**Product brief: lead screw linear stepper motor**

**Who and why**
- Machine builders fit it into syringe pumps, dispensers and small stages. They want one bolt-in unit that moves a guided carriage in counted steps.

**What it must do**
- Stroke: 88 mm.
- Payload: 1.5 kg on the host's level guide, which takes 3 N to move.
- Speed: 40 mm/s.
- Exactly 50 full steps per mm, as the hosts' controllers count.
- Play between nut and screw: 0.1 mm at most.
- Finer screws will follow on the same motor, so everything that carries thrust bears 35 N, both ways.
- The host's guide takes side loads and keeps the nut from turning.

**What it fits**
- NEMA 6 face: 14 mm square, four M1.6 host screws on an 11 mm square, entering 2 mm. Register 11 mm across and 2 mm high, for a bore of 11 H7.
- Carriage: 8.4 mm bore with a 0.5 mm chamfer, and three M2.5 threads on a 12.7 mm circle.
- At most 33 mm behind the mounting face, within the 14 mm square, and 110 mm in front.
- At most 40 g without leads.

**Electrical**
- Two-phase bipolar chopper drive, 12 to 24 V.
- 0.3 A a phase: 3.2 V across each, 1.9 W in all. Short peaks of 0.5 A.
- Windings to case: 500 V.
- Four 300 mm flying leads, out sideways near the rear. They survive a 10 N pull.

**Environment**
- Dry indoor equipment, 10 to 40 °C. No washing.

**Business**
- 3,000 a year.
- Cost to make: €60 at most, with tooling spread over three years.
- We machine, grind, wind and assemble small motors. Suppliers cover presswork, castings, plastics, sheet metal, printing, springs, circuit boards and finishing.

**Design reasoning**

## What the carriage asks of the motor

The guide takes 3 N. Bringing 1.5 kg to 40 mm/s in 0.05 s adds 1.2 N, so the nut must push 4.2 N. The 35 N is a strength case for bearing, bonds, screw and nut.

Fifty steps per mm ties the lead to the motor's step count. A 200-step motor needs a 4 mm lead and turns at 40 / 4 = 10 rev/s, or 600 rpm.

## Choosing the layout at 14 mm square

| Choice | Taken | Rejected, and why |
|---|---|---|
| Motor | Hybrid, 200 steps | Claw-pole, 20 steps: needs a 0.4 mm lead and 6,000 rpm |
| Moving piece | Screw turns, nut travels | Nut inside the rotor: the screw would come out behind by the stroke, far past 33 mm |
| Housing | The stack is the outer wall, between two caps | A 0.5 mm sleeve would cut the yoke at the middle of a plain side from 1.2 to 0.7 mm |
| Centring | Spigots in the stator bore | Tie screws alone: 1.6 mm in 1.7 mm holes lets the caps shift at least 0.05 mm, more than the air gap |
| Screw and shaft | Rolled screw bonded into a short ground shaft | One piece: every long screw would need turned and ground journals, against the cost aim |

The body is 30 mm long: front cap 5, stack 15.6, rear cap 9.4. The screw reaches 100 mm forward. The register takes 2 mm and the nut 9, which leaves 89 mm for the 88 mm stroke.

## Torque through a coarse screw

The screw is 3.5 mm across with four Acme starts at 1 mm pitch. At its 3 mm mean diameter the lead angle is atan(4 / 3π) = 23°. With greased acetal on steel at a friction of 0.15, efficiency is about 68%.

- Needed: 4.2 N × 4 mm / (2π × 0.68) = 3.9 mN·m.
- Given: an estimated 5.5 mN·m at 0.3 A after drag, or 5.9 N. At 0.5 A it is 9.2 mN·m, or 9.8 N.

As a free column 100 mm long with a 2.5 mm core, the screw buckles at about π² × 193,000 × 1.92 / (4 × 100²) = 91 N, against 35 N.

## Teeth, needle and a 0.04 mm gap

Eight poles carry five teeth each, at the rotor's 7.2° pitch. A sixth tooth would narrow the slot mouth from 0.92 to 0.44 mm, and the winding needle is 0.5 mm. Slot throats are 0.7 mm. Moulded slot liners with 0.6 mm walls would close them, so the bonded stack gets 0.05 mm of epoxy. That leaves a 0.6 mm lane.

Each coil has 54 turns of 0.132 mm wire, about 39 mm a turn. Four in series make 8.4 m at 1.25 Ω/m, or 10.5 Ω.

The rotor has two cups of 24 sheets with an axially magnetised ring between them. Teeth stand a quarter pitch off the shaft's flats, so the same sheet turned over stands half a pitch away, and one die serves both cups. The bonded rotor is ground to 7.62 mm on its own journals, inside a 7.70 mm honed bore.

Each spigot enters the bore by 1.4 mm and is finished in one holding with its bearing seat.

## Thrust stays at the front

The front bearing, 5 × 8 × 2.5 mm, is trapped both ways. The pilot's shoulder and a bonded retainer hold its outer ring; the shaft's shoulder and a bonded collar hold its inner ring. The collar's bond is the most loaded: 35 N / (π × 5 × 0.9 mm) = 2.5 MPa, for a 15 MPa compound.

The rear seat has to enter the 7.7 mm bore, so an 8 mm bearing can't go there. A 2 × 6 × 2.5 mm one leaves a 0.85 mm wall. It slides, and a wave spring loads it with 3.95 × (2.54 − 1.6) = 3.7 N.

## How each piece is made at 3,000 a year

| Piece | Material | Process and what it asks |
|---|---|---|
| Front and rear cap | Aluminium 6061-T6 | Milled from bar, painted with fits masked; rear spigot and seat turned together |
| Pilot | Stainless 304 | Turned; seat and spigot ground together |
| Rotor shaft | Stainless 303 | Turned; journals, seat and flats ground |
| Retainer, collar | Stainless 303 | Turned rings |
| Spacer | Brass C360 | Turned |
| Stator and rotor laminations | Electrical steel M270-35A, 0.2 mm | Stamped, bonded; bore honed, rotor ground |
| Formers, terminal cover | PA6 | Moulded; walls about 0.6 mm, 0.5° draft on the formers |
| Terminal board | FR4, 0.8 mm | Etched and routed |
| Nut | Acetal | Moulded round a loose threaded core |

At 126 sheets a motor, 378,000 a year pay for stamping dies. Casting dies for the caps would not: spigot, seat and threads would still need machining. The caps hold about 1.2 cm³. In steel they would add some 6 g and take the motor past 40 g.

Bought: 304 screw stock cut to 105 mm, two P5 bearings, N48SH magnet, wave spring, wire, and four M1.6 × 26 tie screws. The tie screws take the rear 2.4 mm of each front-cap thread and leave 2.6 mm to the host.

## Getting four leads out

The 1.2 mm leads run from the board round the rear hub and out through one window. Curved 1 mm slots in the terminal cover squeeze them, with adhesive. The clamp is wider inside than the window, so the rear cap's posts stop a pull.

## Building and servicing it

1. Bond cups, magnet and spacer on the shaft; grind the teeth; press on the rear bearing.
2. Bond the pilot into the front cap; fit front bearing, retainer, rotor and collar.
3. Bond, coat and hone the stator; peg on the formers; wind and varnish; fit board, leads and cover.
4. Stand the rear cap open side up, drop in the spring and set the stator on it. Lower the rotor in, led by the spacer's cone, and tighten the tie screws.
5. Bond in the screw with its tip held in a vee. Magnetise, grease, and run on the nut.

In service the nut comes off over the tip for grease or replacement. The bonded motor is replaced whole.

## Check against the brief

| Target | Verdict |
|---|---|
| 88 mm stroke | Met, 89 mm available, if the host's plate and screw heads reach less than 3 mm forward of the mounting face; the buyer has yet to say, and more needs a longer screw |
| 1.5 kg, 3 N to move | To be tested: 5.9 N estimated, 4.2 N needed |
| 40 mm/s | To be tested at 600 rpm on 12 V |
| 50 steps per mm | Met, 200 / 4 |
| Nut play 0.1 mm | About 0.06 mm as drawn; wear and both threads' tolerances, still to be set, must fit in the other 0.04 mm |
| 35 N both ways | Bonds and screw have margin by calculation; front bearing's axial rating to be worked out, whole path to be tested |
| Motor face and carriage | Met: register 11 mm, +0/−0.05, and 2 mm high; host threads 2.6 mm deep for 2 mm; 8 mm barrel in 8.4 mm, holes on 12.7 mm |
| Room | Met: 30 of 33 mm behind, 100 of 110 mm in front, 14 mm square |
| 40 g | About 35 g estimated; to be weighed |
| Drive, 3.2 V and 1.9 W | Met at 0.3 A and 20 °C: 3.15 V and 2 × 0.3² × 10.5 = 1.9 W; 0.5 A peaks to be tested |
| 500 V | To be tested on the coated stack |
| Leads, 10 N | 300 mm specified, exits 6 to 7 mm from the rear: met; pull to be tested |
| Dry, 10 to 40 °C | Suits the unsealed windows; heating at 40 °C to be tested |
| €60 | Not costed, which must be done before release; served by screw stock, one rotor die and uncast caps |

Limits and open points:

- **Air gap.** With every tolerance at its limit, eccentricity is estimated at 0.039 mm in a 0.04 mm gap. That is no margin: tighten the seats' position or widen the gap, and add the shaft's bending to the sum.
- **Torque.** It depends on stacks pressed to 96% iron. Single full steps from rest may give only 4.8 N.
- **Coarse lead.** It can't push 35 N. Standing, it holds about 18 N at 0.3 A, and it runs back without current. Upright it lifts only about 0.5 kg.
- **Reversal.** When an inward push exceeds the spring's force, the front bearing's own play adds to the nut's. The 4.2 N push does so. Ask the buyer whether the hosts can bear it; if not, the spring must be stronger.
- **Bare screw.** It bears only about 2 N sideways at the tip, and nothing stops the nut from running off. An end stop in the host is still to be agreed; without it the tip needs a removable one.
- **Sheet.** M270-35A, as listed, is a 0.35 mm grade and only stands in for the strip to order: 0.2 mm NO20 with bonding varnish. The parts list must name that strip before release.

design.py (build123d, millimetres) builds the pieces and their assembly, and ends with product, the parts list, where each made piece names the folder of its shop programs.

FILE: design.py
"""NEMA 6 hybrid stepper linear actuator with an external nut."""
from math import acos, cos, degrees, pi, radians, sin, tan

from build123d import *


# Each piece is built along its own z. In the motor z runs from the mounting face to the rear,
# +y is up and the leads leave toward -x.

# Frame
FRAME = 14
BODY_L = 30
CAP_CHAMFER = 0.8
EDGE_BREAK = 0.2
LEAD_IN = 0.3
BOLT_PITCH = 11  # NEMA 6 mounting holes; the tie screws take the other half of each thread
BOLTS = [(x * BOLT_PITCH / 2, y * BOLT_PITCH / 2) for x, y in ((1, 1), (-1, 1), (-1, -1), (1, -1))]
BOLT_HEAD_D, BOLT_HEAD_H = 2.8, 1
BOLT_D, BOLT_THREAD_PITCH, BOLT_HOLE, BOLT_L, BOLT_THREAD_L = 1.6, 0.35, 1.7, 26, 5

# Stator stack
SHEET, SHEETS = 0.2, 78
STACK_L = SHEET * SHEETS
STACK_CORNER = 1.2
GROOVE_W, GROOVE_FLOOR, GROOVE_DEPTH = 1, 0.6, 0.25

# Inside the stator: eight poles of five teeth, which leaves the slots open for a 0.5 winding needle
POLES, POLE_TEETH, POLE_W = 8, 5, 1
HALF_POLE = 180 / POLES
BORE = 7.7
TOOTH_GAP, GAP_FLOOR, TOOTH_DEPTH = 0.32, 0.24, 0.24  # on stator and rotor: the tips are a third of the pitch, and the roots wider
SHOE_BACK, POLE_ROOT, SLOT_BACK = 4.45, 5.8, 6.1
SLOT_MOUTH, SLOT_THROAT = 0.92, 0.7
PEG_HOLE, PEGS = 0.7, [(2.3, 6.35), (-2.3, -6.35)]
# The bonded stack is electro-coated with black epoxy, through its slots and over its ends, and holds 500 V.
# That takes the place of a moulded insulator's sleeves, which are too thin to mould here
COAT = 0.05

# Caps
FRONT_L, FRONT_PLATE, FRONT_WINDOW = 5, 2.4, 5.5
REAR_L, REAR_PLATE, REAR_WINDOW = BODY_L - FRONT_L - STACK_L, 3.1, 7.1
NOTCH_R, NOTCH_DEPTH, NOTCH_FILLET = 1.7, 1.4, 0.2
POCKET = 13  # between opposite posts: room for the coil formers
# A spigot centres each bearing in the honed stator bore, on seven sheets, and is finished in one holding with that bearing's seat.
# The tolerances of bore, spigots, seats, journals and rotor keep the air gap open all round
SPIGOT_D, SPIGOT_ENTRY = BORE - 0.01, 1.4
SPIGOT_BAND, FRONT_SEAT_ZONE, REAR_SEAT_ZONE = [-0.002, 0.007], 0.012, 0.018  # j6; the front seat is ground and the rear one turned
HUB_D, SPIGOT_RUN_OUT, REAR_HOLE = 7.8, 0.2, 4.6
BOND = 0.02  # play of a bonded round seat

# Pilot: the NEMA 6 register. It runs on through the front cap into the stator bore, and houses the thrust bearing
PILOT_D, PILOT_H = 11, 2
PILOT_BAND = [-0.05, 0]  # as on NEMA pilots: it slips into the host's bore of 11 H7
PILOT_SEAT, PILOT_BODY_L, PILOT_HOLE = 10, 2.6, 6.2
# Two bonded rings trap the thrust bearing: the retainer its outer ring, the collar its inner ring
RING_SINK, RING_L, RETAINER_BORE, COLLAR_D = 0.2, 1.3, 6.8, 6.4

# Bearings: bore, outside, width, outside of the inner ring, bore of the outer ring
FRONT_BEARING = (5, 8, 2.5, 5.8, 7.2)  # MR85ZZ
REAR_BEARING = (2, 6, 2.5, 3.2, 4.9)  # MR62ZZ
RING_EDGE, RACE_DEPTH, BALLS = 0.1, 0.15, 7
SHIELD_SINK, SHIELD_T, SHIELD_GAP = 0.2, 0.2, 0.1
WAVE_OD, WAVE_ID, WAVE_T, WAVE_TURNS, HALF_WAVES = 5.8, 4.8, 0.13, 5, 5  # crest to crest, for a 6 mm bore
WAVE_H = 1.6  # 2.54 when free; it presses with 1.6 to 5.8 N over the 0.54 each way that the lengths add up to

# Rotor: two stacks of 50 teeth with a ring magnet between them, bonded on the shaft and then ground true to its journals
ROTOR_TEETH, ROTOR_SHEETS = 50, 24
TOOTH_ANGLE = 360 / ROTOR_TEETH
AIR_GAP = 0.04
ROTOR_D = BORE - 2 * AIR_GAP
# Two flats clock each stack within 0.3 degrees. The teeth stand a quarter tooth off them, so that the south stack,
# which is turned over, stands half a tooth from the north one. The mark hole tells the two sides apart
ROTOR_BORE, ROTOR_FLATS, FLAT_PLAY = 3, 2.2, 0.01
MARK_D, MARK_R, MARK_ANGLE = 0.5, 2.8, 45
MAGNET_D, MAGNET_T = 7, 1.5
SPACER_D, SPACER_L, SPACER_FLANGE, SPACER_RECESS, SPACER_RECESS_L = 4.4, 2.4, 0.5, 3.1, 1

# Rotor shaft: the screw is bonded into its socket
SHOULDER_D = FRONT_BEARING[3]
FRONT_GAP = 0.3  # from the pilot's spigot to the rotor; behind the rotor 0.9 is left, for lengths that add up to 0.54
SEAT_CONE, TAIL = 0.7, 0.5  # the cone leads the stacks onto seat and flats

# Screw: Acme form, right hand, four starts
SCREW_D, SCREW_L = 3.5, 100
SCREW_SINK = 5  # behind the mounting face
PITCH, STARTS, FLANK = 1, 4, 14.5
LEAD = PITCH * STARTS
THREAD_DEPTH, ROOT_FLAT = 0.5, 0.37
ROOT_D = SCREW_D - 2 * THREAD_DEPTH
TIP_CHAMFER = 0.45

# Nut
NUT_L, NUT_BARREL, NUT_FLANGE = 9, 8, 3.2
LOBES, LOBE_AT, LOBE_R = 3, 4.75, 4.5  # the flange's lower edge
NUT_EDGE, NUT_NOSE, NUT_ROOT = 0.3, 0.6, 0.4
NUT_PCD, NUT_HOLE = 12.7, 3.2
# The carriage sits on the barrel. The heads of its three M2.5 wafer-head screws, 4.5 x 0.8, lie sunk in the flat side,
# clear of the pilot, and have play, so that the nut finds the screw's line before they are tightened
NUT_SINK_D, NUT_SINK = 4.8, 0.9
NUT_BORE, NUT_MAJOR, NUT_GROOVE = ROOT_D + 0.1, SCREW_D + 0.1, 0.41  # 0.06 of axial play
NUT_MOUTH = 4  # lead-in at both ends
STROKE = 88

# Formers and winding
WALL, DRAFT, INSIDE_R = 0.6, 0.5, 0.25
PLAY = 0.3  # across a moulding in its room
FORMER, FORMER_BORE = POCKET - PLAY, BORE + PLAY
SPOKE_W, SPOKE_H, SPOKE_EDGE = POLE_W + 4 * COAT, 0.5, 0.3  # the wire bends over the spoke, clear of the pole's edge
PEG_D, PEG_L = 0.6, 0.8
TURNS, COIL_WIRE = 54, 0.147  # over the enamel: they fill 64% of the coil's section, in the slot and at the ends
COIL_BUILD, COIL_DEPTH = 1.2, 1.2
NEEDLE_LANE = SLOT_THROAT - 2 * COAT  # stays free between the coated shoes, the cheeks and the finished coils
COIL_AT = SHOE_BACK + COAT
CHEEK_H = SPOKE_H + COIL_BUILD

SEAM = 0.2
FRONT_TAB, FRONT_TAB_SINK, FRONT_FORMER_H = FRONT_WINDOW - SEAM, 0.25, FRONT_L - FRONT_PLATE - SEAM
REAR_TAB, REAR_FORMER_H = 5.7, 4.1
COVER_H = REAR_L - REAR_PLATE - REAR_FORMER_H - SEAM
CLAMP_W, CLAMP_CORNER = REAR_WINDOW - PLAY, 0.8
LEAD_D, LEAD_SPREAD, LEAD_STUB = 1.2, 2.1, 1

# Terminal board and the leads' way to it
BOARD_T, BOARD_RISE = 0.8, 0.2
LEAD_SIDE = 135  # board and rear former are open beyond this angle, each way
LEAD_PAD_R, LEAD_HOLE, LEAD_PADS = 5.6, 0.6, {"A+": 67.5, "A-": -112.5, "B+": 112.5, "B-": -67.5}
TAIL_PAD_R, TAIL_HOLE, TAIL_PADS = 5.4, 0.5, {"A+": 45, "A-": -22.5, "B+": 22.5, "B-": -45}
CLAMP_T, LEAD_SLOT = 2, 1  # the curved slots squeeze the insulation by a sixth
LEAD_CORE, LEAD_BEND, LEAD_RING = 0.38, 3 * LEAD_D, 5
LEAD_TURN = degrees(acos((LEAD_SPREAD + LEAD_BEND) / (LEAD_RING + LEAD_BEND)))  # from the clamp onto the ring round the hub
LEAD_BEND_AT = -(LEAD_RING + LEAD_BEND) * sin(radians(LEAD_TURN))
SILL = REAR_FORMER_H + BOARD_RISE - 2 * LEAD_D  # the leads lie on it, 0.2 above the coils
COVER_BORE = 8.4

# Places along the axis, from the mounting face
STACK_END = FRONT_L + STACK_L
STACK_MID = FRONT_L + STACK_L / 2
SHAFT_AT = RING_SINK - PILOT_H
FRONT_BEARING_AT = SHAFT_AT + RING_L
FRONT_BEARING_END = FRONT_BEARING_AT + FRONT_BEARING[2]
ROTOR_AT = FRONT_L + SPIGOT_ENTRY + FRONT_GAP
MAGNET_AT = ROTOR_AT + ROTOR_SHEETS * SHEET
ROTOR_END = MAGNET_AT + MAGNET_T + ROTOR_SHEETS * SHEET
REAR_BEARING_AT = ROTOR_END + SPACER_L
WAVE_AT = REAR_BEARING_AT + REAR_BEARING[2]
REAR_SEAT_FLOOR = BODY_L - WAVE_AT - WAVE_H
SHAFT_END = WAVE_AT + TAIL
COVER_AT = STACK_END + REAR_FORMER_H
BOARD_AT = COVER_AT + BOARD_RISE

UP = (Align.CENTER, Align.CENTER, Align.MIN)
DOWN = (Align.CENTER, Align.CENTER, Align.MAX)


def polar(r, angle):
    return r * cos(radians(angle)), r * sin(radians(angle))


def circles_at(part, d, z):
    """The round edges of a diameter at a height."""
    return [e for e in part.edges().filter_by(GeomType.CIRCLE) if abs(2 * e.radius - d) < 0.005 and abs(e.center().Z - z) < 0.005]


def octagon(flats):
    with BuildSketch() as outline:
        RegularPolygon(flats / 2, POLES, major_radius=False, rotation=HALF_POLE)
    return outline.sketch


def cap_blank(length, plate, window):
    """A square plate with four corner posts."""
    with BuildPart() as cap:
        with BuildSketch() as square:
            Rectangle(FRAME, FRAME)
            chamfer(square.vertices(), CAP_CHAMFER)
        extrude(amount=length)
        chamfer(cap.edges().group_by(Axis.Z)[0], EDGE_BREAK)
        with BuildSketch(Plane.XY.offset(plate)):
            Rectangle(POCKET, POCKET, rotation=45)
            Rectangle(window, FRAME)
            Rectangle(FRAME, window)
        extrude(amount=length, mode=Mode.SUBTRACT)
    return cap.part


def make_front_cap():
    with BuildPart() as cap:
        add(cap_blank(FRONT_L, FRONT_PLATE, FRONT_WINDOW))
        Cylinder(PILOT_SEAT / 2, FRONT_PLATE, align=UP, mode=Mode.SUBTRACT)  # H7
        chamfer(circles_at(cap, PILOT_SEAT, 0), LEAD_IN)
        chamfer(circles_at(cap, PILOT_SEAT, FRONT_PLATE), EDGE_BREAK)
        with Locations(*BOLTS):
            Cylinder(BOLT_D / 2, FRONT_L, align=UP, mode=Mode.SUBTRACT)
    return cap.part


def make_rear_cap():
    with BuildPart() as notch:
        with BuildSketch():
            with Locations((BOLT_PITCH / 2 - NOTCH_R, BOLT_PITCH / 2 - NOTCH_R)):
                RectangleRounded(4 * NOTCH_R, 4 * NOTCH_R, NOTCH_R, align=Align.MIN)
        extrude(amount=NOTCH_DEPTH)
        fillet(notch.edges().group_by(Axis.Z)[-1], NOTCH_FILLET)
    with BuildPart() as cap:
        add(cap_blank(REAR_L, REAR_PLATE, REAR_WINDOW))
        Cylinder(HUB_D / 2, REAR_L - SPIGOT_RUN_OUT, align=UP)
        Cylinder(SPIGOT_D / 2, REAR_L + SPIGOT_ENTRY, align=UP)
        chamfer(cap.edges().group_by(Axis.Z)[-1], LEAD_IN)
        with PolarLocations(0, 4):
            add(notch.part, mode=Mode.SUBTRACT)
        Cylinder(REAR_HOLE / 2, REAR_L, align=UP, mode=Mode.SUBTRACT)
        with Locations((0, 0, REAR_SEAT_FLOOR)):  # H6: the rear bearing slides in it
            Cylinder(REAR_BEARING[1] / 2, REAR_L, align=UP, mode=Mode.SUBTRACT)
        chamfer(circles_at(cap, REAR_BEARING[1], REAR_L + SPIGOT_ENTRY), LEAD_IN)
        with Locations(*BOLTS):
            Cylinder(BOLT_HOLE / 2, REAR_L, align=UP, mode=Mode.SUBTRACT)
    return cap.part


def make_pilot():
    with BuildPart() as pilot:
        Cylinder(PILOT_D / 2, PILOT_H, align=DOWN)
        Cylinder((PILOT_SEAT - BOND) / 2, PILOT_BODY_L, align=UP)
        Cylinder(SPIGOT_D / 2, FRONT_L + SPIGOT_ENTRY, align=UP)
        chamfer(pilot.edges().group_by(Axis.Z)[-1], LEAD_IN)
        chamfer(circles_at(pilot, PILOT_SEAT - BOND, PILOT_BODY_L), EDGE_BREAK)
        chamfer(circles_at(pilot, PILOT_D, -PILOT_H), LEAD_IN)
        with Locations((0, 0, -PILOT_H)):
            Cylinder(FRONT_BEARING[1] / 2, PILOT_H + FRONT_BEARING_END, align=UP, mode=Mode.SUBTRACT)  # H6
            Cylinder(PILOT_HOLE / 2, PILOT_H + FRONT_L + SPIGOT_ENTRY, align=UP, mode=Mode.SUBTRACT)
        chamfer(circles_at(pilot, FRONT_BEARING[1], -PILOT_H), LEAD_IN)
    return pilot.part


def beside_lane(along, lane):
    """How far from a pole's centre line one comes, at a distance along it, before a lane in the middle of the slot begins."""
    c, s = polar(1, HALF_POLE)
    return (along * s - lane / 2) / c


def slot_corners():
    """One side of a winding slot that lies on +x: mouth, shoe tip, foot and root of the pole, back."""
    c, s = polar(1, HALF_POLE)
    beside_pole = lambda along, aside: (along * c + aside * s, along * s - aside * c)
    return [(BORE / 2 - TOOTH_DEPTH, SLOT_MOUTH / 2), (BORE / 2, SLOT_MOUTH / 2), beside_pole(SHOE_BACK, beside_lane(SHOE_BACK, SLOT_THROAT)),
            beside_pole(SHOE_BACK, POLE_W / 2), beside_pole(POLE_ROOT, POLE_W / 2), beside_pole(POLE_ROOT, (SLOT_BACK - POLE_ROOT * c) / s)]


def both_sides(points):
    return [(x, -y) for x, y in points] + points[::-1]


def stack_outline():
    with BuildSketch() as outline:
        RectangleRounded(FRAME, FRAME, STACK_CORNER)
        top, floor = FRAME / 2, FRAME / 2 - GROOVE_DEPTH  # the groove lines the sheets up in the stack
        Polygon((-GROOVE_FLOOR / 2, floor), (GROOVE_FLOOR / 2, floor), (GROOVE_W / 2, top), (-GROOVE_W / 2, top), align=None, mode=Mode.SUBTRACT)
    return outline.sketch


def toothed_bore(d):
    flank = [(-TOOTH_DEPTH, TOOTH_GAP - GAP_FLOOR / 2), (TOOTH_DEPTH, GAP_FLOOR / 2)]
    with BuildSketch() as bore:
        Circle(d / 2)
        for gap in range(1, POLE_TEETH):
            with PolarLocations(BORE / 2, POLES, (gap - POLE_TEETH / 2) * TOOTH_ANGLE):
                Polygon(*both_sides(flank), align=None)
    return bore.sketch


def make_stator_lamination():
    with BuildPart() as sheet:
        with BuildSketch():
            add(stack_outline())
            add(toothed_bore(BORE), mode=Mode.SUBTRACT)
            with PolarLocations(0, POLES, HALF_POLE):
                Polygon(*both_sides(slot_corners()), align=None, mode=Mode.SUBTRACT)
            with Locations(*BOLTS):
                Circle(BOLT_HOLE / 2, mode=Mode.SUBTRACT)
            with Locations(*PEGS):
                Circle(PEG_HOLE / 2, mode=Mode.SUBTRACT)
        extrude(amount=SHEET)
    return sheet.part


def former_blank(height, tab, across, pegs):
    """An eight-sided ring with a tab for each window, and a spoke and a cheek for each pole; z = 0 lies on the stack."""
    with BuildPart() as pole:
        with BuildSketch():
            Polygon(*both_sides([(r, beside_lane(r, NEEDLE_LANE)) for r in (COIL_AT / 2, COIL_AT)]), align=None)
            Circle(FORMER_BORE / 2, mode=Mode.SUBTRACT)
        extrude(amount=CHEEK_H)
        with BuildSketch(Plane.YZ.offset(SHOE_BACK)) as spoke:
            Rectangle(SPOKE_W, SPOKE_H, align=(Align.CENTER, Align.MIN))
            fillet(spoke.vertices().group_by(Axis.Y)[-1], SPOKE_EDGE)
        extrude(amount=(FORMER - WALL) / 2 - SHOE_BACK)
    with BuildPart() as former:
        with BuildSketch() as outline:
            add(octagon(FORMER))
            Rectangle(tab, across)
            Rectangle(across, tab)
            fillet(outline.vertices().sort_by_distance((0, 0, 0))[:8], INSIDE_R)
        extrude(amount=height)
        draft(former.faces().filter_by(Plane.XY, reverse=True), Plane.XY, DRAFT)
        with BuildSketch(Plane.XY.offset(height)):
            add(octagon(FORMER - 2 * WALL))
        extrude(amount=-height, taper=DRAFT, mode=Mode.SUBTRACT)
        with PolarLocations(0, POLES):
            add(pole.part)
        with Locations(*pegs):
            Cylinder(PEG_D / 2, PEG_L, align=DOWN)
        chamfer(former.edges().group_by(Axis.Z)[0], PEG_D / 6)
    return former.part


def make_front_former():
    with BuildPart() as former:
        add(former_blank(FRONT_FORMER_H, FRONT_TAB, FRAME - 2 * FRONT_TAB_SINK, [(x, -y) for x, y in PEGS]))
    return former.part


def lead_side():
    """The quarter of the motor through which the leads leave."""
    with BuildSketch() as quarter:
        Rectangle(FRAME, FRAME, rotation=LEAD_SIDE, align=Align.MIN)
    return quarter.sketch


def make_rear_former():
    with BuildPart() as former:
        add(former_blank(REAR_FORMER_H + BOARD_RISE, REAR_TAB, FRAME, PEGS))
        with BuildSketch(Plane.XY.offset(REAR_FORMER_H)):  # the ring stands above the tabs: it carries the board and centres the cover
            Rectangle(FRAME, FRAME)
            Rectangle(FORMER, FORMER, mode=Mode.SUBTRACT)
        extrude(amount=BOARD_RISE, mode=Mode.SUBTRACT)
        with BuildSketch(Plane.XY.offset(SILL)):
            add(lead_side())
        extrude(amount=REAR_FORMER_H, mode=Mode.SUBTRACT)
    return former.part


def make_coil():
    # 54 turns of 0.132 wire, 39 long each: 2.6 ohm, a quarter of a phase. It widens with its slot
    with BuildPart() as coil:
        for depth in (0, COIL_DEPTH):
            with BuildSketch(Plane.YZ.offset(depth)):
                RectangleRounded(2 * beside_lane(COIL_AT + depth, NEEDLE_LANE), STACK_L + 2 * CHEEK_H, SPOKE_EDGE + COIL_BUILD)
        loft(ruled=True)
        with BuildSketch(Plane.YZ):
            RectangleRounded(SPOKE_W, STACK_L + 2 * SPOKE_H, SPOKE_EDGE)
        extrude(amount=COIL_DEPTH, mode=Mode.SUBTRACT)
    return coil.part


def make_terminal_board():
    with BuildPart() as board:
        with BuildSketch():
            add(octagon(FORMER))
            Circle(FORMER_BORE / 2, mode=Mode.SUBTRACT)
            add(lead_side(), mode=Mode.SUBTRACT)
            for r, hole, pads in ((LEAD_PAD_R, LEAD_HOLE, LEAD_PADS), (TAIL_PAD_R, TAIL_HOLE, TAIL_PADS)):
                with Locations(*[polar(r, angle) for angle in pads.values()]):
                    Circle(hole / 2, mode=Mode.SUBTRACT)
        extrude(amount=BOARD_T)
    return board.part


def make_terminal_cover():
    """A shallow cup behind the board; z = 0 is its back. Its tabs stand on those of the rear former, and its clamp on the sill."""
    rim = COVER_H - BOARD_RISE - BOARD_T - SEAM / 2
    clamp_top = COVER_H + REAR_FORMER_H - SILL
    with BuildPart() as clamp:  # wider inside than the window, so that the cap's posts stop a pull on the leads
        with BuildSketch(Plane.YZ.offset(-FRAME / 2)) as face:
            Rectangle(CLAMP_W, clamp_top, align=(Align.CENTER, Align.MIN))
            fillet(face.vertices().group_by(Axis.Y)[0], CLAMP_CORNER)
        extrude(amount=CLAMP_T)
        with BuildSketch():
            add(octagon(FORMER))
            with Locations((CLAMP_T - FRAME / 2, 0)):
                Rectangle(FRAME, FRAME, align=(Align.MIN, Align.CENTER), mode=Mode.SUBTRACT)
        extrude(amount=clamp_top)
        with BuildSketch(Plane.XY.offset(clamp_top)):  # each slot grips two leads; the sill closes it, and the cover's adhesive fills it
            with Locations(*[(LEAD_BEND_AT, side * (LEAD_SPREAD + LEAD_BEND)) for side in (-1, 1)]):
                Circle(LEAD_BEND + LEAD_SLOT / 2)
                Circle(LEAD_BEND - LEAD_SLOT / 2, mode=Mode.SUBTRACT)
        extrude(amount=-2 * LEAD_D, mode=Mode.SUBTRACT)
        chamfer(clamp.edges().filter_by(GeomType.CIRCLE).group_by(Axis.Z)[-1], EDGE_BREAK)
    with BuildPart() as cover:
        extrude(octagon(FORMER), amount=rim)
        with BuildSketch():
            with PolarLocations(0, 3, -90, 270):
                Rectangle(FRAME / 2, REAR_TAB, align=(Align.MIN, Align.CENTER))
        extrude(amount=COVER_H)
        chamfer(cover.edges().group_by(Axis.Z)[-1].sort_by_distance((0, 0, 0))[-3:], SEAM / 2)
        with Locations((0, 0, rim)):  # the board lies between the tabs
            Box(FORMER + SEAM / 2, FORMER + SEAM / 2, COVER_H, align=UP, mode=Mode.SUBTRACT)
        with BuildSketch(Plane.XY.offset(WALL)):  # room for the solder joints
            add(octagon(FORMER - 2 * WALL))
        extrude(amount=rim, mode=Mode.SUBTRACT)
        fillet(cover.faces().filter_by(Plane.XY).group_by(Axis.Z)[1].edges(), INSIDE_R)
        Cylinder(COVER_BORE / 2, rim, align=UP, mode=Mode.SUBTRACT)
        add(clamp.part)
    return cover.part


def rotor_gap():
    """The gap between two rotor teeth, on +x."""
    return both_sides([(ROTOR_D / 2 - TOOTH_DEPTH, GAP_FLOOR / 2), (BORE / 2, TOOTH_GAP / 2)])


def two_flats(d, flats):
    with BuildSketch() as section:
        Circle(d / 2)
        Rectangle(d + 1, flats, mode=Mode.INTERSECT)
    return section.sketch


def make_rotor_lamination():
    with BuildPart() as sheet:
        with BuildSketch():
            Circle(ROTOR_D / 2)
            with PolarLocations(0, ROTOR_TEETH, TOOTH_ANGLE / 4):
                Polygon(*rotor_gap(), align=None, mode=Mode.SUBTRACT)
            add(two_flats(ROTOR_BORE, ROTOR_FLATS), mode=Mode.SUBTRACT)
            with Locations(polar(MARK_R, MARK_ANGLE)):
                Circle(MARK_D / 2, mode=Mode.SUBTRACT)
        extrude(amount=SHEET)
    return sheet.part


def make_rotor_shaft():
    """Socket, front journal (j5), shoulder, rotor seat and rear journal (j5); z = 0 lies in the mounting face."""
    front, shoulder, seat, rear = (d / 2 for d in (FRONT_BEARING[0], SHOULDER_D, ROTOR_BORE - BOND, REAR_BEARING[0]))
    with BuildPart() as shaft:
        with BuildSketch(Plane.XZ):
            Polygon((0, SHAFT_AT), (front, SHAFT_AT), (front, FRONT_BEARING_END), (shoulder, FRONT_BEARING_END), (shoulder, ROTOR_AT), (seat, ROTOR_AT),
                    (seat, ROTOR_END), (rear, ROTOR_END + SEAT_CONE), (rear, SHAFT_END), (0, SHAFT_END), align=None)
        revolve(axis=Axis.Z)
        chamfer(circles_at(shaft, 2 * front, SHAFT_AT) + circles_at(shaft, 2 * rear, SHAFT_END), LEAD_IN)
        with Locations((0, 0, SCREW_SINK)):
            Cylinder((SCREW_D + BOND) / 2, SCREW_SINK - SHAFT_AT, align=DOWN, mode=Mode.SUBTRACT)  # H7
        chamfer(circles_at(shaft, SCREW_D + BOND, SHAFT_AT), EDGE_BREAK)
        with BuildSketch(Plane.XY.offset(ROTOR_AT)):
            Circle(ROTOR_BORE)
            Rectangle(3 * ROTOR_BORE, ROTOR_FLATS - FLAT_PLAY, mode=Mode.SUBTRACT)
        extrude(amount=SHAFT_END - ROTOR_AT, mode=Mode.SUBTRACT)
    return shaft.part


def ring(outside, bore, length, edge):
    with BuildPart() as part:
        Cylinder(outside / 2, length, align=UP)
        Cylinder(bore / 2, length, align=UP, mode=Mode.SUBTRACT)
        chamfer(part.edges().filter_by(GeomType.CIRCLE), edge)
    return part.part


def make_ring_magnet():
    # Magnetised along its axis in the finished motor
    return ring(MAGNET_D, ROTOR_BORE, MAGNET_T, RING_EDGE)


def make_spacer():
    """The cone on its flange leads the rotor's teeth into the stator bore."""
    with BuildPart() as spacer:
        Cylinder((ROTOR_D - BOND) / 2, SPACER_FLANGE, align=UP)
        chamfer(spacer.edges().group_by(Axis.Z)[-1], LEAD_IN)
        Cylinder(SPACER_D / 2, SPACER_L, align=UP)
        chamfer(spacer.edges().group_by(Axis.Z)[-1], EDGE_BREAK)
        Cylinder((REAR_BEARING[0] + BOND) / 2, SPACER_L, align=UP, mode=Mode.SUBTRACT)  # H7
        Cylinder(SPACER_RECESS / 2, SPACER_RECESS_L, align=UP, mode=Mode.SUBTRACT)  # clears the shaft's cone
    return spacer.part


def make_bearing_retainer():
    return ring(FRONT_BEARING[1] - BOND, RETAINER_BORE, RING_L, RING_EDGE)


def make_bearing_collar():
    return ring(COLLAR_D, FRONT_BEARING[0] + BOND, RING_L, RING_EDGE)


def make_inner_ring(bore, outside, width, inner, outer):
    with BuildPart() as part:
        add(ring(inner, bore, width, RING_EDGE))
        with Locations((0, 0, width / 2)):  # raceway
            Torus((inner + outer) / 4, (outer - inner) / 4 + RACE_DEPTH, mode=Mode.SUBTRACT)
    return part.part


def make_outer_ring(bore, outside, width, inner, outer):
    with BuildPart() as part:
        add(ring(outside, outer, width, RING_EDGE))
        with BuildSketch(Plane.XY.offset(SHIELD_SINK), Plane.XY.offset(width - SHIELD_SINK - SHIELD_T)):
            Circle(outer / 2)
            Circle(inner / 2 + SHIELD_GAP, mode=Mode.SUBTRACT)
        extrude(amount=SHIELD_T)
        with Locations((0, 0, width / 2)):  # balls and shields are drawn as part of the outer ring, and the cage is left out
            with PolarLocations((inner + outer) / 4, BALLS):
                Sphere((outer - inner) / 4 + RACE_DEPTH - 0.005)
    return part.part


def make_wave_washer():
    """Flat wire coiled in waves, each crest under a trough of the next turn."""
    gap, half_wave = 0.01, 360 / HALF_WAVES
    rise = (WAVE_H + gap) / WAVE_TURNS
    nodes = [min(n // HALF_WAVES * rise + n % 2 * (rise - WAVE_T - gap), WAVE_H - WAVE_T) for n in range(WAVE_TURNS * HALF_WAVES + 1)]

    def rim(d, n):
        points = [(*polar(d / 2, (n + k / 8) * half_wave), nodes[n] + (nodes[n + 1] - nodes[n]) * (1 - cos(pi * k / 8)) / 2) for k in range(9)]
        return Edge.make_spline(points, [(*polar(1, end * half_wave + 90), 0) for end in (n, n + 1)])

    with BuildPart() as washer:
        for n in range(len(nodes) - 1):
            extrude(Face.make_surface_from_curves(rim(WAVE_ID, n), rim(WAVE_OD, n)), WAVE_T, dir=(0, 0, 1))
    return washer.part


def make_tie_screw():
    with BuildPart() as screw:
        Cylinder(BOLT_HEAD_D / 2, BOLT_HEAD_H, align=UP)
        fillet(screw.edges().group_by(Axis.Z)[-1], LEAD_IN)
        Cylinder(BOLT_D / 2, BOLT_L, align=DOWN)
        chamfer(screw.edges().group_by(Axis.Z)[0], EDGE_BREAK)
        for plane in (Plane.XZ, Plane.YZ):  # cross recess PH0
            with BuildSketch(plane):
                with Locations((0, BOLT_HEAD_H)):
                    Trapezoid(1.7, 0.8, 55, rotation=180, align=(Align.CENTER, Align.MIN))
            extrude(amount=0.2, both=True, mode=Mode.SUBTRACT)
    return screw.part


def thread_turn(flat_d, flat, open_d):
    """One turn of an Acme groove that starts on +x at z = 0: flat wide at flat_d, and open at open_d."""
    mouth = flat + abs(open_d - flat_d) * tan(radians(FLANK))
    with BuildPart() as groove:
        with BuildLine() as path:
            Helix(LEAD, LEAD, flat_d / 2)
        with BuildSketch(Plane.XZ):
            Polygon(*both_sides([(flat_d / 2, flat / 2), (open_d / 2, mouth / 2)]), align=None)
        sweep(path=path.line, is_frenet=True)
    return groove.part


def make_lead_screw():
    """A length of rolled screw stock with both ends chamfered; z = 0 lies in the mounting face."""
    turn, lengths = thread_turn(ROOT_D, ROOT_FLAT, SCREW_D + 0.2), 5
    length = (SCREW_L + SCREW_SINK) // lengths
    with BuildPart() as threaded:
        Cylinder(SCREW_D / 2, length, align=UP, rotation=(0, 0, 45))
        with Locations(*[(0, 0, z) for z in range(-LEAD, length + PITCH, PITCH)]):
            add(turn, mode=Mode.SUBTRACT)
    with BuildPart() as screw:
        with Locations(*[(0, 0, k * length - SCREW_L) for k in range(lengths)]):
            add(threaded.part)
        with BuildSketch(Plane.XZ):
            with Locations((SCREW_D / 2, -SCREW_L), (SCREW_D / 2, SCREW_SINK)):
                RegularPolygon(TIP_CHAMFER, 4)
        revolve(axis=Axis.Z, mode=Mode.SUBTRACT)
    return screw.part


def nut_blank():
    """The nut without its bore; z = 0 is the flange's face toward the motor."""
    with BuildPart() as nut:
        with BuildSketch(Plane.XY.offset(-NUT_EDGE)) as flange:
            RegularPolygon(LOBE_AT, LOBES, rotation=90)
            offset(amount=LOBE_R)
        extrude(amount=NUT_EDGE - NUT_FLANGE, taper=DRAFT)
        fillet(nut.edges().group_by(Axis.Z)[0], NUT_EDGE)
        extrude(flange.sketch, amount=NUT_EDGE)
        fillet(nut.edges().group_by(Axis.Z)[-1], NUT_EDGE - 0.01)
        with BuildSketch(Plane.XY.offset(-NUT_FLANGE)):
            Circle(NUT_BARREL / 2)
        extrude(amount=NUT_FLANGE - NUT_L, taper=2 * DRAFT)
        fillet(circles_at(nut, NUT_BARREL, -NUT_FLANGE), NUT_ROOT)
        fillet(nut.edges().group_by(Axis.Z)[0], NUT_NOSE)
        with PolarLocations(NUT_PCD / 2, LOBES, 90):
            Cylinder(NUT_HOLE / 2, NUT_FLANGE, align=DOWN, mode=Mode.SUBTRACT)
            Cylinder(NUT_SINK_D / 2, NUT_SINK, align=DOWN, mode=Mode.SUBTRACT)
    return nut.part


def make_nut(groove=NUT_GROOVE):
    turn = thread_turn(NUT_MAJOR, groove, NUT_BORE - 0.2)
    with BuildPart() as nut:
        add(nut_blank())
        Cylinder(NUT_BORE / 2, NUT_L, align=DOWN, rotation=(0, 0, 45), mode=Mode.SUBTRACT)
        with Locations(*[(0, 0, z + PITCH / 2) for z in range(-NUT_L - LEAD - PITCH, 1, PITCH)]):
            add(turn, mode=Mode.SUBTRACT)
        with Locations((0, 0, 0), Location((0, 0, -NUT_L), (180, 0, 0))):
            Cone(NUT_MOUTH / 2 - 1, NUT_MOUTH / 2, 1, align=DOWN, mode=Mode.SUBTRACT)
    return nut.part


MOTOR = Location(Plane((0, 0, FRAME / 2), x_dir=(0, 1, 0), z_dir=(1, 0, 0)))


def at(z, turn=0, x=0, y=0, flip=False):
    """A place on the motor's axis; a flipped piece faces the screw's tip."""
    return MOTOR * Rot(0, 0, turn) * Pos(x, y, z) * Rot(180 * flip, 0, 0)


def point(x, y, z):
    return [z, x, FRAME / 2 + y]


if __name__ == "__main__":
    lamination, coil = make_stator_lamination(), make_coil()
    disc, tie_screw = make_rotor_lamination(), make_tie_screw()
    assembly = Compound(children=[
        at(0) * make_front_cap(),  # Front cap-1
        at(0) * make_pilot(),  # Pilot-1
        *[at(FRONT_L + k * SHEET) * lamination for k in range(SHEETS)],  # Stator lamination
        at(FRONT_L, flip=True) * make_front_former(),  # Front former-1
        at(STACK_END) * make_rear_former(),  # Rear former-1
        *[at(STACK_MID, 2 * k * HALF_POLE, COIL_AT) * coil for k in range(POLES)],  # Coil
        at(BOARD_AT) * make_terminal_board(),  # Terminal board-1
        at(COVER_AT + COVER_H, flip=True) * make_terminal_cover(),  # Terminal cover-1
        at(BODY_L, flip=True) * make_rear_cap(),  # Rear cap-1
        *[at(BODY_L - NOTCH_DEPTH, 0, x, y) * tie_screw for x, y in BOLTS],  # Tie screw
        at(FRONT_BEARING_AT) * make_outer_ring(*FRONT_BEARING),  # Front bearing outer-1
        at(FRONT_BEARING_AT) * make_inner_ring(*FRONT_BEARING),  # Front bearing inner-1
        at(SHAFT_AT) * make_bearing_retainer(),  # Bearing retainer-1
        at(SHAFT_AT) * make_bearing_collar(),  # Bearing collar-1
        at(REAR_BEARING_AT) * make_outer_ring(*REAR_BEARING),  # Rear bearing outer-1
        at(REAR_BEARING_AT) * make_inner_ring(*REAR_BEARING),  # Rear bearing inner-1
        at(WAVE_AT) * make_wave_washer(),  # Wave washer-1
        at(0) * make_rotor_shaft(),  # Rotor shaft-1
        *[at(ROTOR_AT + k * SHEET) * disc for k in range(ROTOR_SHEETS)],  # Rotor lamination
        at(MAGNET_AT) * make_ring_magnet(),  # Ring magnet-1
        *[at(MAGNET_AT + MAGNET_T + (k + 1) * SHEET, flip=True) * disc for k in range(ROTOR_SHEETS)],  # Rotor lamination
        at(ROTOR_END) * make_spacer(),  # Spacer-1
        at(0) * make_lead_screw(),  # Lead screw-1
        at(-PILOT_H) * make_nut(),  # Nut-1
    ])

    def copies(name, count):
        return [f"{name}-{k + 1}" for k in range(count)]

    def on_axis(z):
        return point(0, 0, z)

    def put(*names, way=1, travel=BODY_L):
        return {"put": list(names), "from": [way, 0, 0], "travel": travel}

    def stacked(pack):
        return [{"put": pack[:1]}, *[put(sheet, travel=5) for sheet in pack[1:]]]

    def cable(d, finish, way):
        """way: places in the motor, each with its heading round the axis and its slope toward the rear."""
        heading = lambda turn, slope: [sin(radians(slope)), *polar(cos(radians(slope)), turn)]
        return {"d": d, "finish": finish, "through": [["frame", point(*p), heading(turn, slope)] for p, turn, slope in way]}

    def lead(pad, finish):
        """Through the clamp, round the hub in a bed of adhesive, and its stripped end up into the board. The front one of a pair runs on past the other."""
        angle = LEAD_PADS[pad]
        side, front = (1 if angle > 0 else -1), abs(angle) < 90
        y, z = side * LEAD_SPREAD, BOARD_AT - LEAD_D * (1.5 if front else 0.5)
        on_ring = lambda a, out=0, rise=0, slope=0: ((*polar(LEAD_RING + out, side * a), z + rise), side * (a - 90), slope)
        way = [((-FRAME / 2 - LEAD_STUB, y, z), 0, 0), ((LEAD_BEND_AT, y, z), 0, 0), on_ring(90 + LEAD_TURN)]
        way += [on_ring(100), on_ring(abs(angle) + 10, rise=0.4, slope=22)] if front else [on_ring(abs(angle) + 10)]
        core = [way[-1], *[((*polar(LEAD_PAD_R, angle), end), 0, 90) for end in (BOARD_AT, BOARD_AT + BOARD_T)]]
        return [cable(LEAD_D, finish, way), cable(LEAD_CORE, "tin", core)]

    def link(pole):
        """The wire from one coil to the next of its phase, over the front end of the coil between."""
        top = FRONT_L - CHEEK_H
        steps = ((0, top), (1, top - 0.2), (2, top - 0.3), (3, top - 0.2), (4, top))
        r = COIL_AT + (0.3 if pole % 2 else 0.7)
        return cable(COIL_WIRE, "copper", [((*polar(r, (2 * pole + k) * HALF_POLE), z), (2 * pole + k) * HALF_POLE + 90, 0) for k, z in steps])

    def tail(pad, pole):
        """The end of a phase, from its coil up into its hole in the board."""
        top, angle = STACK_END + CHEEK_H, 2 * pole * HALF_POLE
        ends = [((*polar(TAIL_PAD_R, TAIL_PADS[pad]), z), 0, 90) for z in (BOARD_AT - 0.2, BOARD_AT + BOARD_T)]
        if abs(angle - TAIL_PADS[pad]) > HALF_POLE:  # it first passes under the leads
            return cable(COIL_WIRE, "copper", [*[((*polar(TAIL_PAD_R, a), top + 0.1), a - 90, 0) for a in (angle, angle - 1.5 * HALF_POLE)], *ends])
        return cable(COIL_WIRE, "copper", [((*polar(COIL_AT + COIL_DEPTH / 2, angle), top), 0, 90), *ends])

    sheets, coils, screws = copies("Stator lamination", SHEETS), copies("Coil", POLES), copies("Tie screw", 4)
    discs = copies("Rotor lamination", 2 * ROTOR_SHEETS)
    north, south = discs[:ROTOR_SHEETS], discs[ROTOR_SHEETS:]
    FRONT_BEARING_NAME, REAR_BEARING_NAME = "ball bearing MR85ZZ 5x8x2.5, class P5", "ball bearing MR62ZZ 2x6x2.5, class P5"

    # The stacks are pressed to 96% iron or more while they cure. With both phases on the motor holds 7.7 mN m at 0.3 A, and 12 at 0.5 A.
    # Running, or in microsteps, it gives 5.5 and 9.2 mN m after its own drag. The screw is greased with PTFE grease: friction 0.12, and 0.15 at worst
    STEPPING, STEPPING_PEAK, EFFICIENCY, RPM = 5.5, 9.2, 0.68, 600
    thrust = lambda torque: round(2 * pi * EFFICIENCY * torque / LEAD, 1)
    # N: the series' top rating, which the pieces bear both ways. This lead can't push it: standing, it holds 28 N with 0.5 A, and 18 N with 0.3 A
    MOST_THRUST = 35

    product = {
        "name": "NEMA 6 hybrid stepper linear actuator, external nut",
        "yearly": 3000,
        "pieces": {
            "Front cap": {"folder": "front_cap", "material": "aluminium 6061-T6", "finish": "#202021 paint",
                          "threads": [{"male": False, "d": BOLT_D, "pitch": BOLT_THREAD_PITCH, "from": [x, y, 0], "to": [x, y, FRONT_L]} for x, y in BOLTS]},
            "Rear cap": {"folder": "rear_cap", "material": "aluminium 6061-T6", "finish": "#202021 paint"},
            "Pilot": {"folder": "pilot", "material": "stainless steel 304", "finish": "stainless steel"},
            "Stator lamination": {"folder": "stator_lamination", "material": "electrical steel M270-35A", "finish": "#28282a paint"},
            "Rotor lamination": {"folder": "rotor_lamination", "material": "electrical steel M270-35A", "finish": "steel"},
            "Front former": {"folder": "front_former", "material": "PA6", "finish": "#242425 plastic"},
            "Rear former": {"folder": "rear_former", "material": "PA6", "finish": "#242425 plastic"},
            "Terminal cover": {"folder": "terminal_cover", "material": "PA6", "finish": "#242425 plastic"},
            "Terminal board": {"folder": "terminal_board", "material": "FR4", "finish": "black plastic"},
            "Rotor shaft": {"folder": "rotor_shaft", "material": "stainless steel 303", "finish": "stainless steel"},
            "Spacer": {"folder": "spacer", "material": "brass C360", "finish": "brass"},
            "Bearing retainer": {"folder": "bearing_retainer", "material": "stainless steel 303", "finish": "stainless steel"},
            "Bearing collar": {"folder": "bearing_collar", "material": "stainless steel 303", "finish": "stainless steel"},
            # The thread is rolled in one pass, which the shop can't do: it comes as stock, sold by the length
            "Lead screw": {"bought": "rolled lead screw stock 3.5x4, four starts, Acme form, cut to 105 and chamfered", "material": "stainless steel 304", "finish": "stainless steel"},
            "Nut": {"folder": "nut", "material": "acetal (POM)", "finish": "#dcb446 plastic"},
            # Only the wire is bought: the four coils of a phase are wound on their poles from one length of it
            "Coil": {"bought": f"enamelled copper wire 0.132 mm class 155, winding of {TURNS} turns, 2.6 ohm 0.5 A", "material": "copper", "finish": "copper", "grams": 0.26},
            "Ring magnet": {"bought": "ring magnet NdFeB N48SH 7x3x1.5, nickel plated, bore +0.05/0", "material": "neodymium", "finish": "nickel", "grams": 0.35},
            "Front bearing outer": {"bought": FRONT_BEARING_NAME, "material": "bearing steel 100Cr6", "finish": "steel", "grams": 0.22},
            "Front bearing inner": {"bought": FRONT_BEARING_NAME, "material": "bearing steel 100Cr6", "finish": "steel", "grams": 0.12},
            "Rear bearing outer": {"bought": REAR_BEARING_NAME, "material": "bearing steel 100Cr6", "finish": "steel", "grams": 0.23},
            "Rear bearing inner": {"bought": REAR_BEARING_NAME, "material": "bearing steel 100Cr6", "finish": "steel", "grams": 0.1},
            "Wave washer": {"bought": "crest-to-crest wave spring washer CM06-L3, for bore 6, free height 2.54, 3.95 N/mm", "material": "spring steel", "finish": "blackened steel"},
            # Made to order: it engages 1.5 diameters, and leaves as much of each tapped hole to the mounting screws
            "Tie screw": {"bought": "cross-recessed pan head screw M1.6x26, head 2.8x1, with locking patch", "material": "bolt steel 23MnB4", "finish": "blackened steel", "grams": 0.44,
                          "threads": [{"male": True, "d": BOLT_D, "pitch": BOLT_THREAD_PITCH, "from": [0, 0, BOLT_THREAD_L - BOLT_L], "to": [0, 0, -BOLT_L]}]},
        },
        "tolerances": {
            "Stator lamination": {"features": [{"at": [0, 0, SHEET / 2], "d": BORE, "size": "H6"}]},
            "Rotor lamination": {"features": [{"at": [0, 0, SHEET / 2], "d": ROTOR_D, "size": "h6"}]},
            # Each seat's position is measured from its spigot
            "Pilot": {"datums": [[(PILOT_D + PILOT_SEAT) / 4, 0, 0], [0, SPIGOT_D / 2, FRONT_L]],
                      "features": [{"at": [0, 0, -PILOT_H / 2], "d": PILOT_D, "size": PILOT_BAND},
                                   {"at": [0, 0, FRONT_L], "d": SPIGOT_D, "size": SPIGOT_BAND},
                                   {"at": [0, 0, 0], "d": FRONT_BEARING[1], "size": "H6", "position": FRONT_SEAT_ZONE}]},
            "Rear cap": {"datums": [[BOLT_PITCH / 2, BOLT_PITCH / 2 - NOTCH_R, REAR_L], [0, SPIGOT_D / 2, REAR_L]],
                         "features": [{"at": [0, 0, REAR_L], "d": SPIGOT_D, "size": SPIGOT_BAND},
                                      {"at": [0, 0, REAR_L], "d": REAR_BEARING[1], "size": "H6", "position": REAR_SEAT_ZONE}]},
            "Rotor shaft": {"features": [{"at": [0, 0, 0], "d": FRONT_BEARING[0], "size": [-0.002, 0.003]},  # both j5
                                         {"at": [0, 0, REAR_BEARING_AT], "d": REAR_BEARING[0], "size": [-0.002, 0.002]}]},
        },
        "bodies": {
            "frame": ["Front cap-1"],
            "rotor": ["Rotor shaft-1", "Lead screw-1", *discs, "Ring magnet-1", "Spacer-1", "Bearing collar-1", "Front bearing inner-1", "Rear bearing inner-1"],
            "nut": ["Nut-1"],
        },
        "joins": [
            ["Pilot-1", "Front cap-1", "glue"], ["Bearing retainer-1", "Pilot-1", "glue"], ["Bearing collar-1", "Rotor shaft-1", "glue"],
            *[[a, b, "glue"] for pack in (sheets, north, south) for a, b in zip(pack, pack[1:])],  # bonding varnish
            ["Front former-1", sheets[0], "glue"], ["Rear former-1", sheets[-1], "glue"],  # the winding's varnish
            *[[c, former, "glue"] for c in coils for former in ("Front former-1", "Rear former-1")],
            ["Terminal board-1", "Rear former-1", "glue"], ["Terminal cover-1", "Rear former-1", "glue"],
            *[[c, "Rotor shaft-1", "glue"] for c in (*discs, "Spacer-1")],
            ["Lead screw-1", "Rotor shaft-1", "glue"],  # epoxy, which keys into the four grooves: 0.5 MPa at 35 N
            ["Ring magnet-1", north[-1], "glue"], ["Ring magnet-1", south[0], "glue"],
            # Standard j5 seats, drawn line to line and up to 0.008 tight; shoulders and collar take the thrust
            ["Front bearing inner-1", "Rotor shaft-1", "press"], ["Rear bearing inner-1", "Rotor shaft-1", "press"],
        ],
        "joints": [
            {"name": "rotor", "type": "hinge", "on": "frame", "moves": "rotor", "at": on_axis(STACK_MID), "axis": [1, 0, 0]},
            {"name": "stroke", "type": "slide", "on": "frame", "moves": "nut", "at": on_axis(-PILOT_H), "axis": [-1, 0, 0], "range": [0, STROKE], "comes_out": True},
        ],
        "stops": [{"joint": "stroke", "at": 0, "between": ["Nut-1", "Pilot-1"]}],
        "couples": [{"follows": "rotor", "drive": "stroke", "ratio": 360 / LEAD, "starts": STARTS, "between": ["Lead screw-1", "Nut-1"]}],
        "drives": [{"joint": "stroke", "by": [sheets[SHEETS // 4], north[ROTOR_SHEETS // 2]], "rated": thrust(STEPPING), "peak": thrust(STEPPING_PEAK), "speed": RPM / 60 * LEAD, "brake": False}],
        # The payload rides on the host's level guide and takes 3 N to move. Upright, this lead holds it with 0.3 A, but lifts only 0.5 kg and runs back without current
        "tools": [{"on": "Nut-1", "at": on_axis(-PILOT_H - NUT_FLANGE), "payload_kg": 1.5}],
        "carries": [{"on": ["Nut-1"], "newtons": MOST_THRUST, "way": [-1, 0, 0]}],
        # Supply: the host's bipolar microstepping chopper driver, 12 to 24 V, 0.3 A a phase (0.5 A peak); its stop circuit cuts the driver.
        # Phase A, 10.5 ohm and 3.8 mH: red lead, board, coils 3, 5, 7 and 1 in series, board, red and white lead.
        # Phase B, 10.5 ohm and 3.8 mH: green lead, board, coils 2, 4, 6 and 8 in series, board, green and white lead.
        # Within a phase each coil is wound against the one before. There is no brake, encoder or sensor.
        # The 28 AWG flying leads run on for 300 mm to the driver's terminals; they are drawn cut short beside the body
        "cables": [
            *lead("A+", "#d2302c plastic"), *lead("B+", "#2f9a62 plastic"), *lead("B-", "#8fcca0 plastic"), *lead("A-", "#e8908c plastic"),
            tail("A+", 2), tail("A-", 0), tail("B+", 1), tail("B-", -1),
            *[link(pole) for pole in range(1, POLES - 1)],
        ],
        "order": [
            {"group": "north stack", "steps": stacked(north)},
            {"group": "south stack", "steps": stacked(south)},
            {"group": "rotor", "steps": [
                {"put": ["Rotor shaft-1"]}, put("@north stack"), put("Ring magnet-1"), put("@south stack"), put("Spacer-1"),
                # Once cured, the teeth are ground to size while the shaft turns on its journals; only then does it get its bearings
                put("Rear bearing outer-1", "Rear bearing inner-1")]},
            {"group": "front", "steps": [
                {"put": ["Pilot-1"]}, put("Front cap-1"),
                put("Front bearing outer-1", "Front bearing inner-1", way=-1), put("Bearing retainer-1", way=-1),
                put("@rotor"), put("Bearing collar-1", way=-1)]},  # a tube through the retainer backs the inner ring
            {"group": "stator", "steps": [
                *stacked(sheets),
                put("Front former-1", way=-1, travel=8), put("Rear former-1", travel=8),
                *[{"put": [c], "in_place": "wound"} for c in coils[::2] + coils[1::2]],
                put("Terminal board-1", travel=8), put("Terminal cover-1", travel=8)]},
            # The motor is built up on its rear cap, open side up: the wave washer lies captive at the bottom of the bearing's seat
            {"put": ["Rear cap-1"]},
            put("Wave washer-1", way=-1, travel=10),
            put("@stator", way=-1),
            put("@front", way=-1),
            put(*screws),
            put("Lead screw-1", way=-1, travel=10),  # a vee holds its tip true while the epoxy cures
            {"put": ["Nut-1"], "from": [-1, 0, 0], "travel": SCREW_L, "lead": LEAD, "at": on_axis(0)},  # onto the greased screw
        ],
        "show": [{"move": {"stroke": STROKE}, "seconds": 3.3}, {"move": {"stroke": STROKE / 2}, "seconds": 1.7}, {"move": {"stroke": 0}, "seconds": 1.7}],
        "stands": False,
        "mounted": ["Front cap-1"],
        "part_of": "syringe pump",  # or a dispenser or a small stage: it is sold by itself
        "spec": {
            "size": [BODY_L + SCREW_L, None, None],
            "grams": 35,
            "mates": [["Front cap-1", f"holes {BOLT_PITCH}"], ["Nut-1", f"PCD {NUT_PCD}"]],
            "loads": [{"on": "Nut-1", "newtons": MOST_THRUST, "way": [1, 0, 0]}],
            "volts": 3.2, "watts": 1.9,  # across each phase, and of both, at 0.3 A
        },
    }
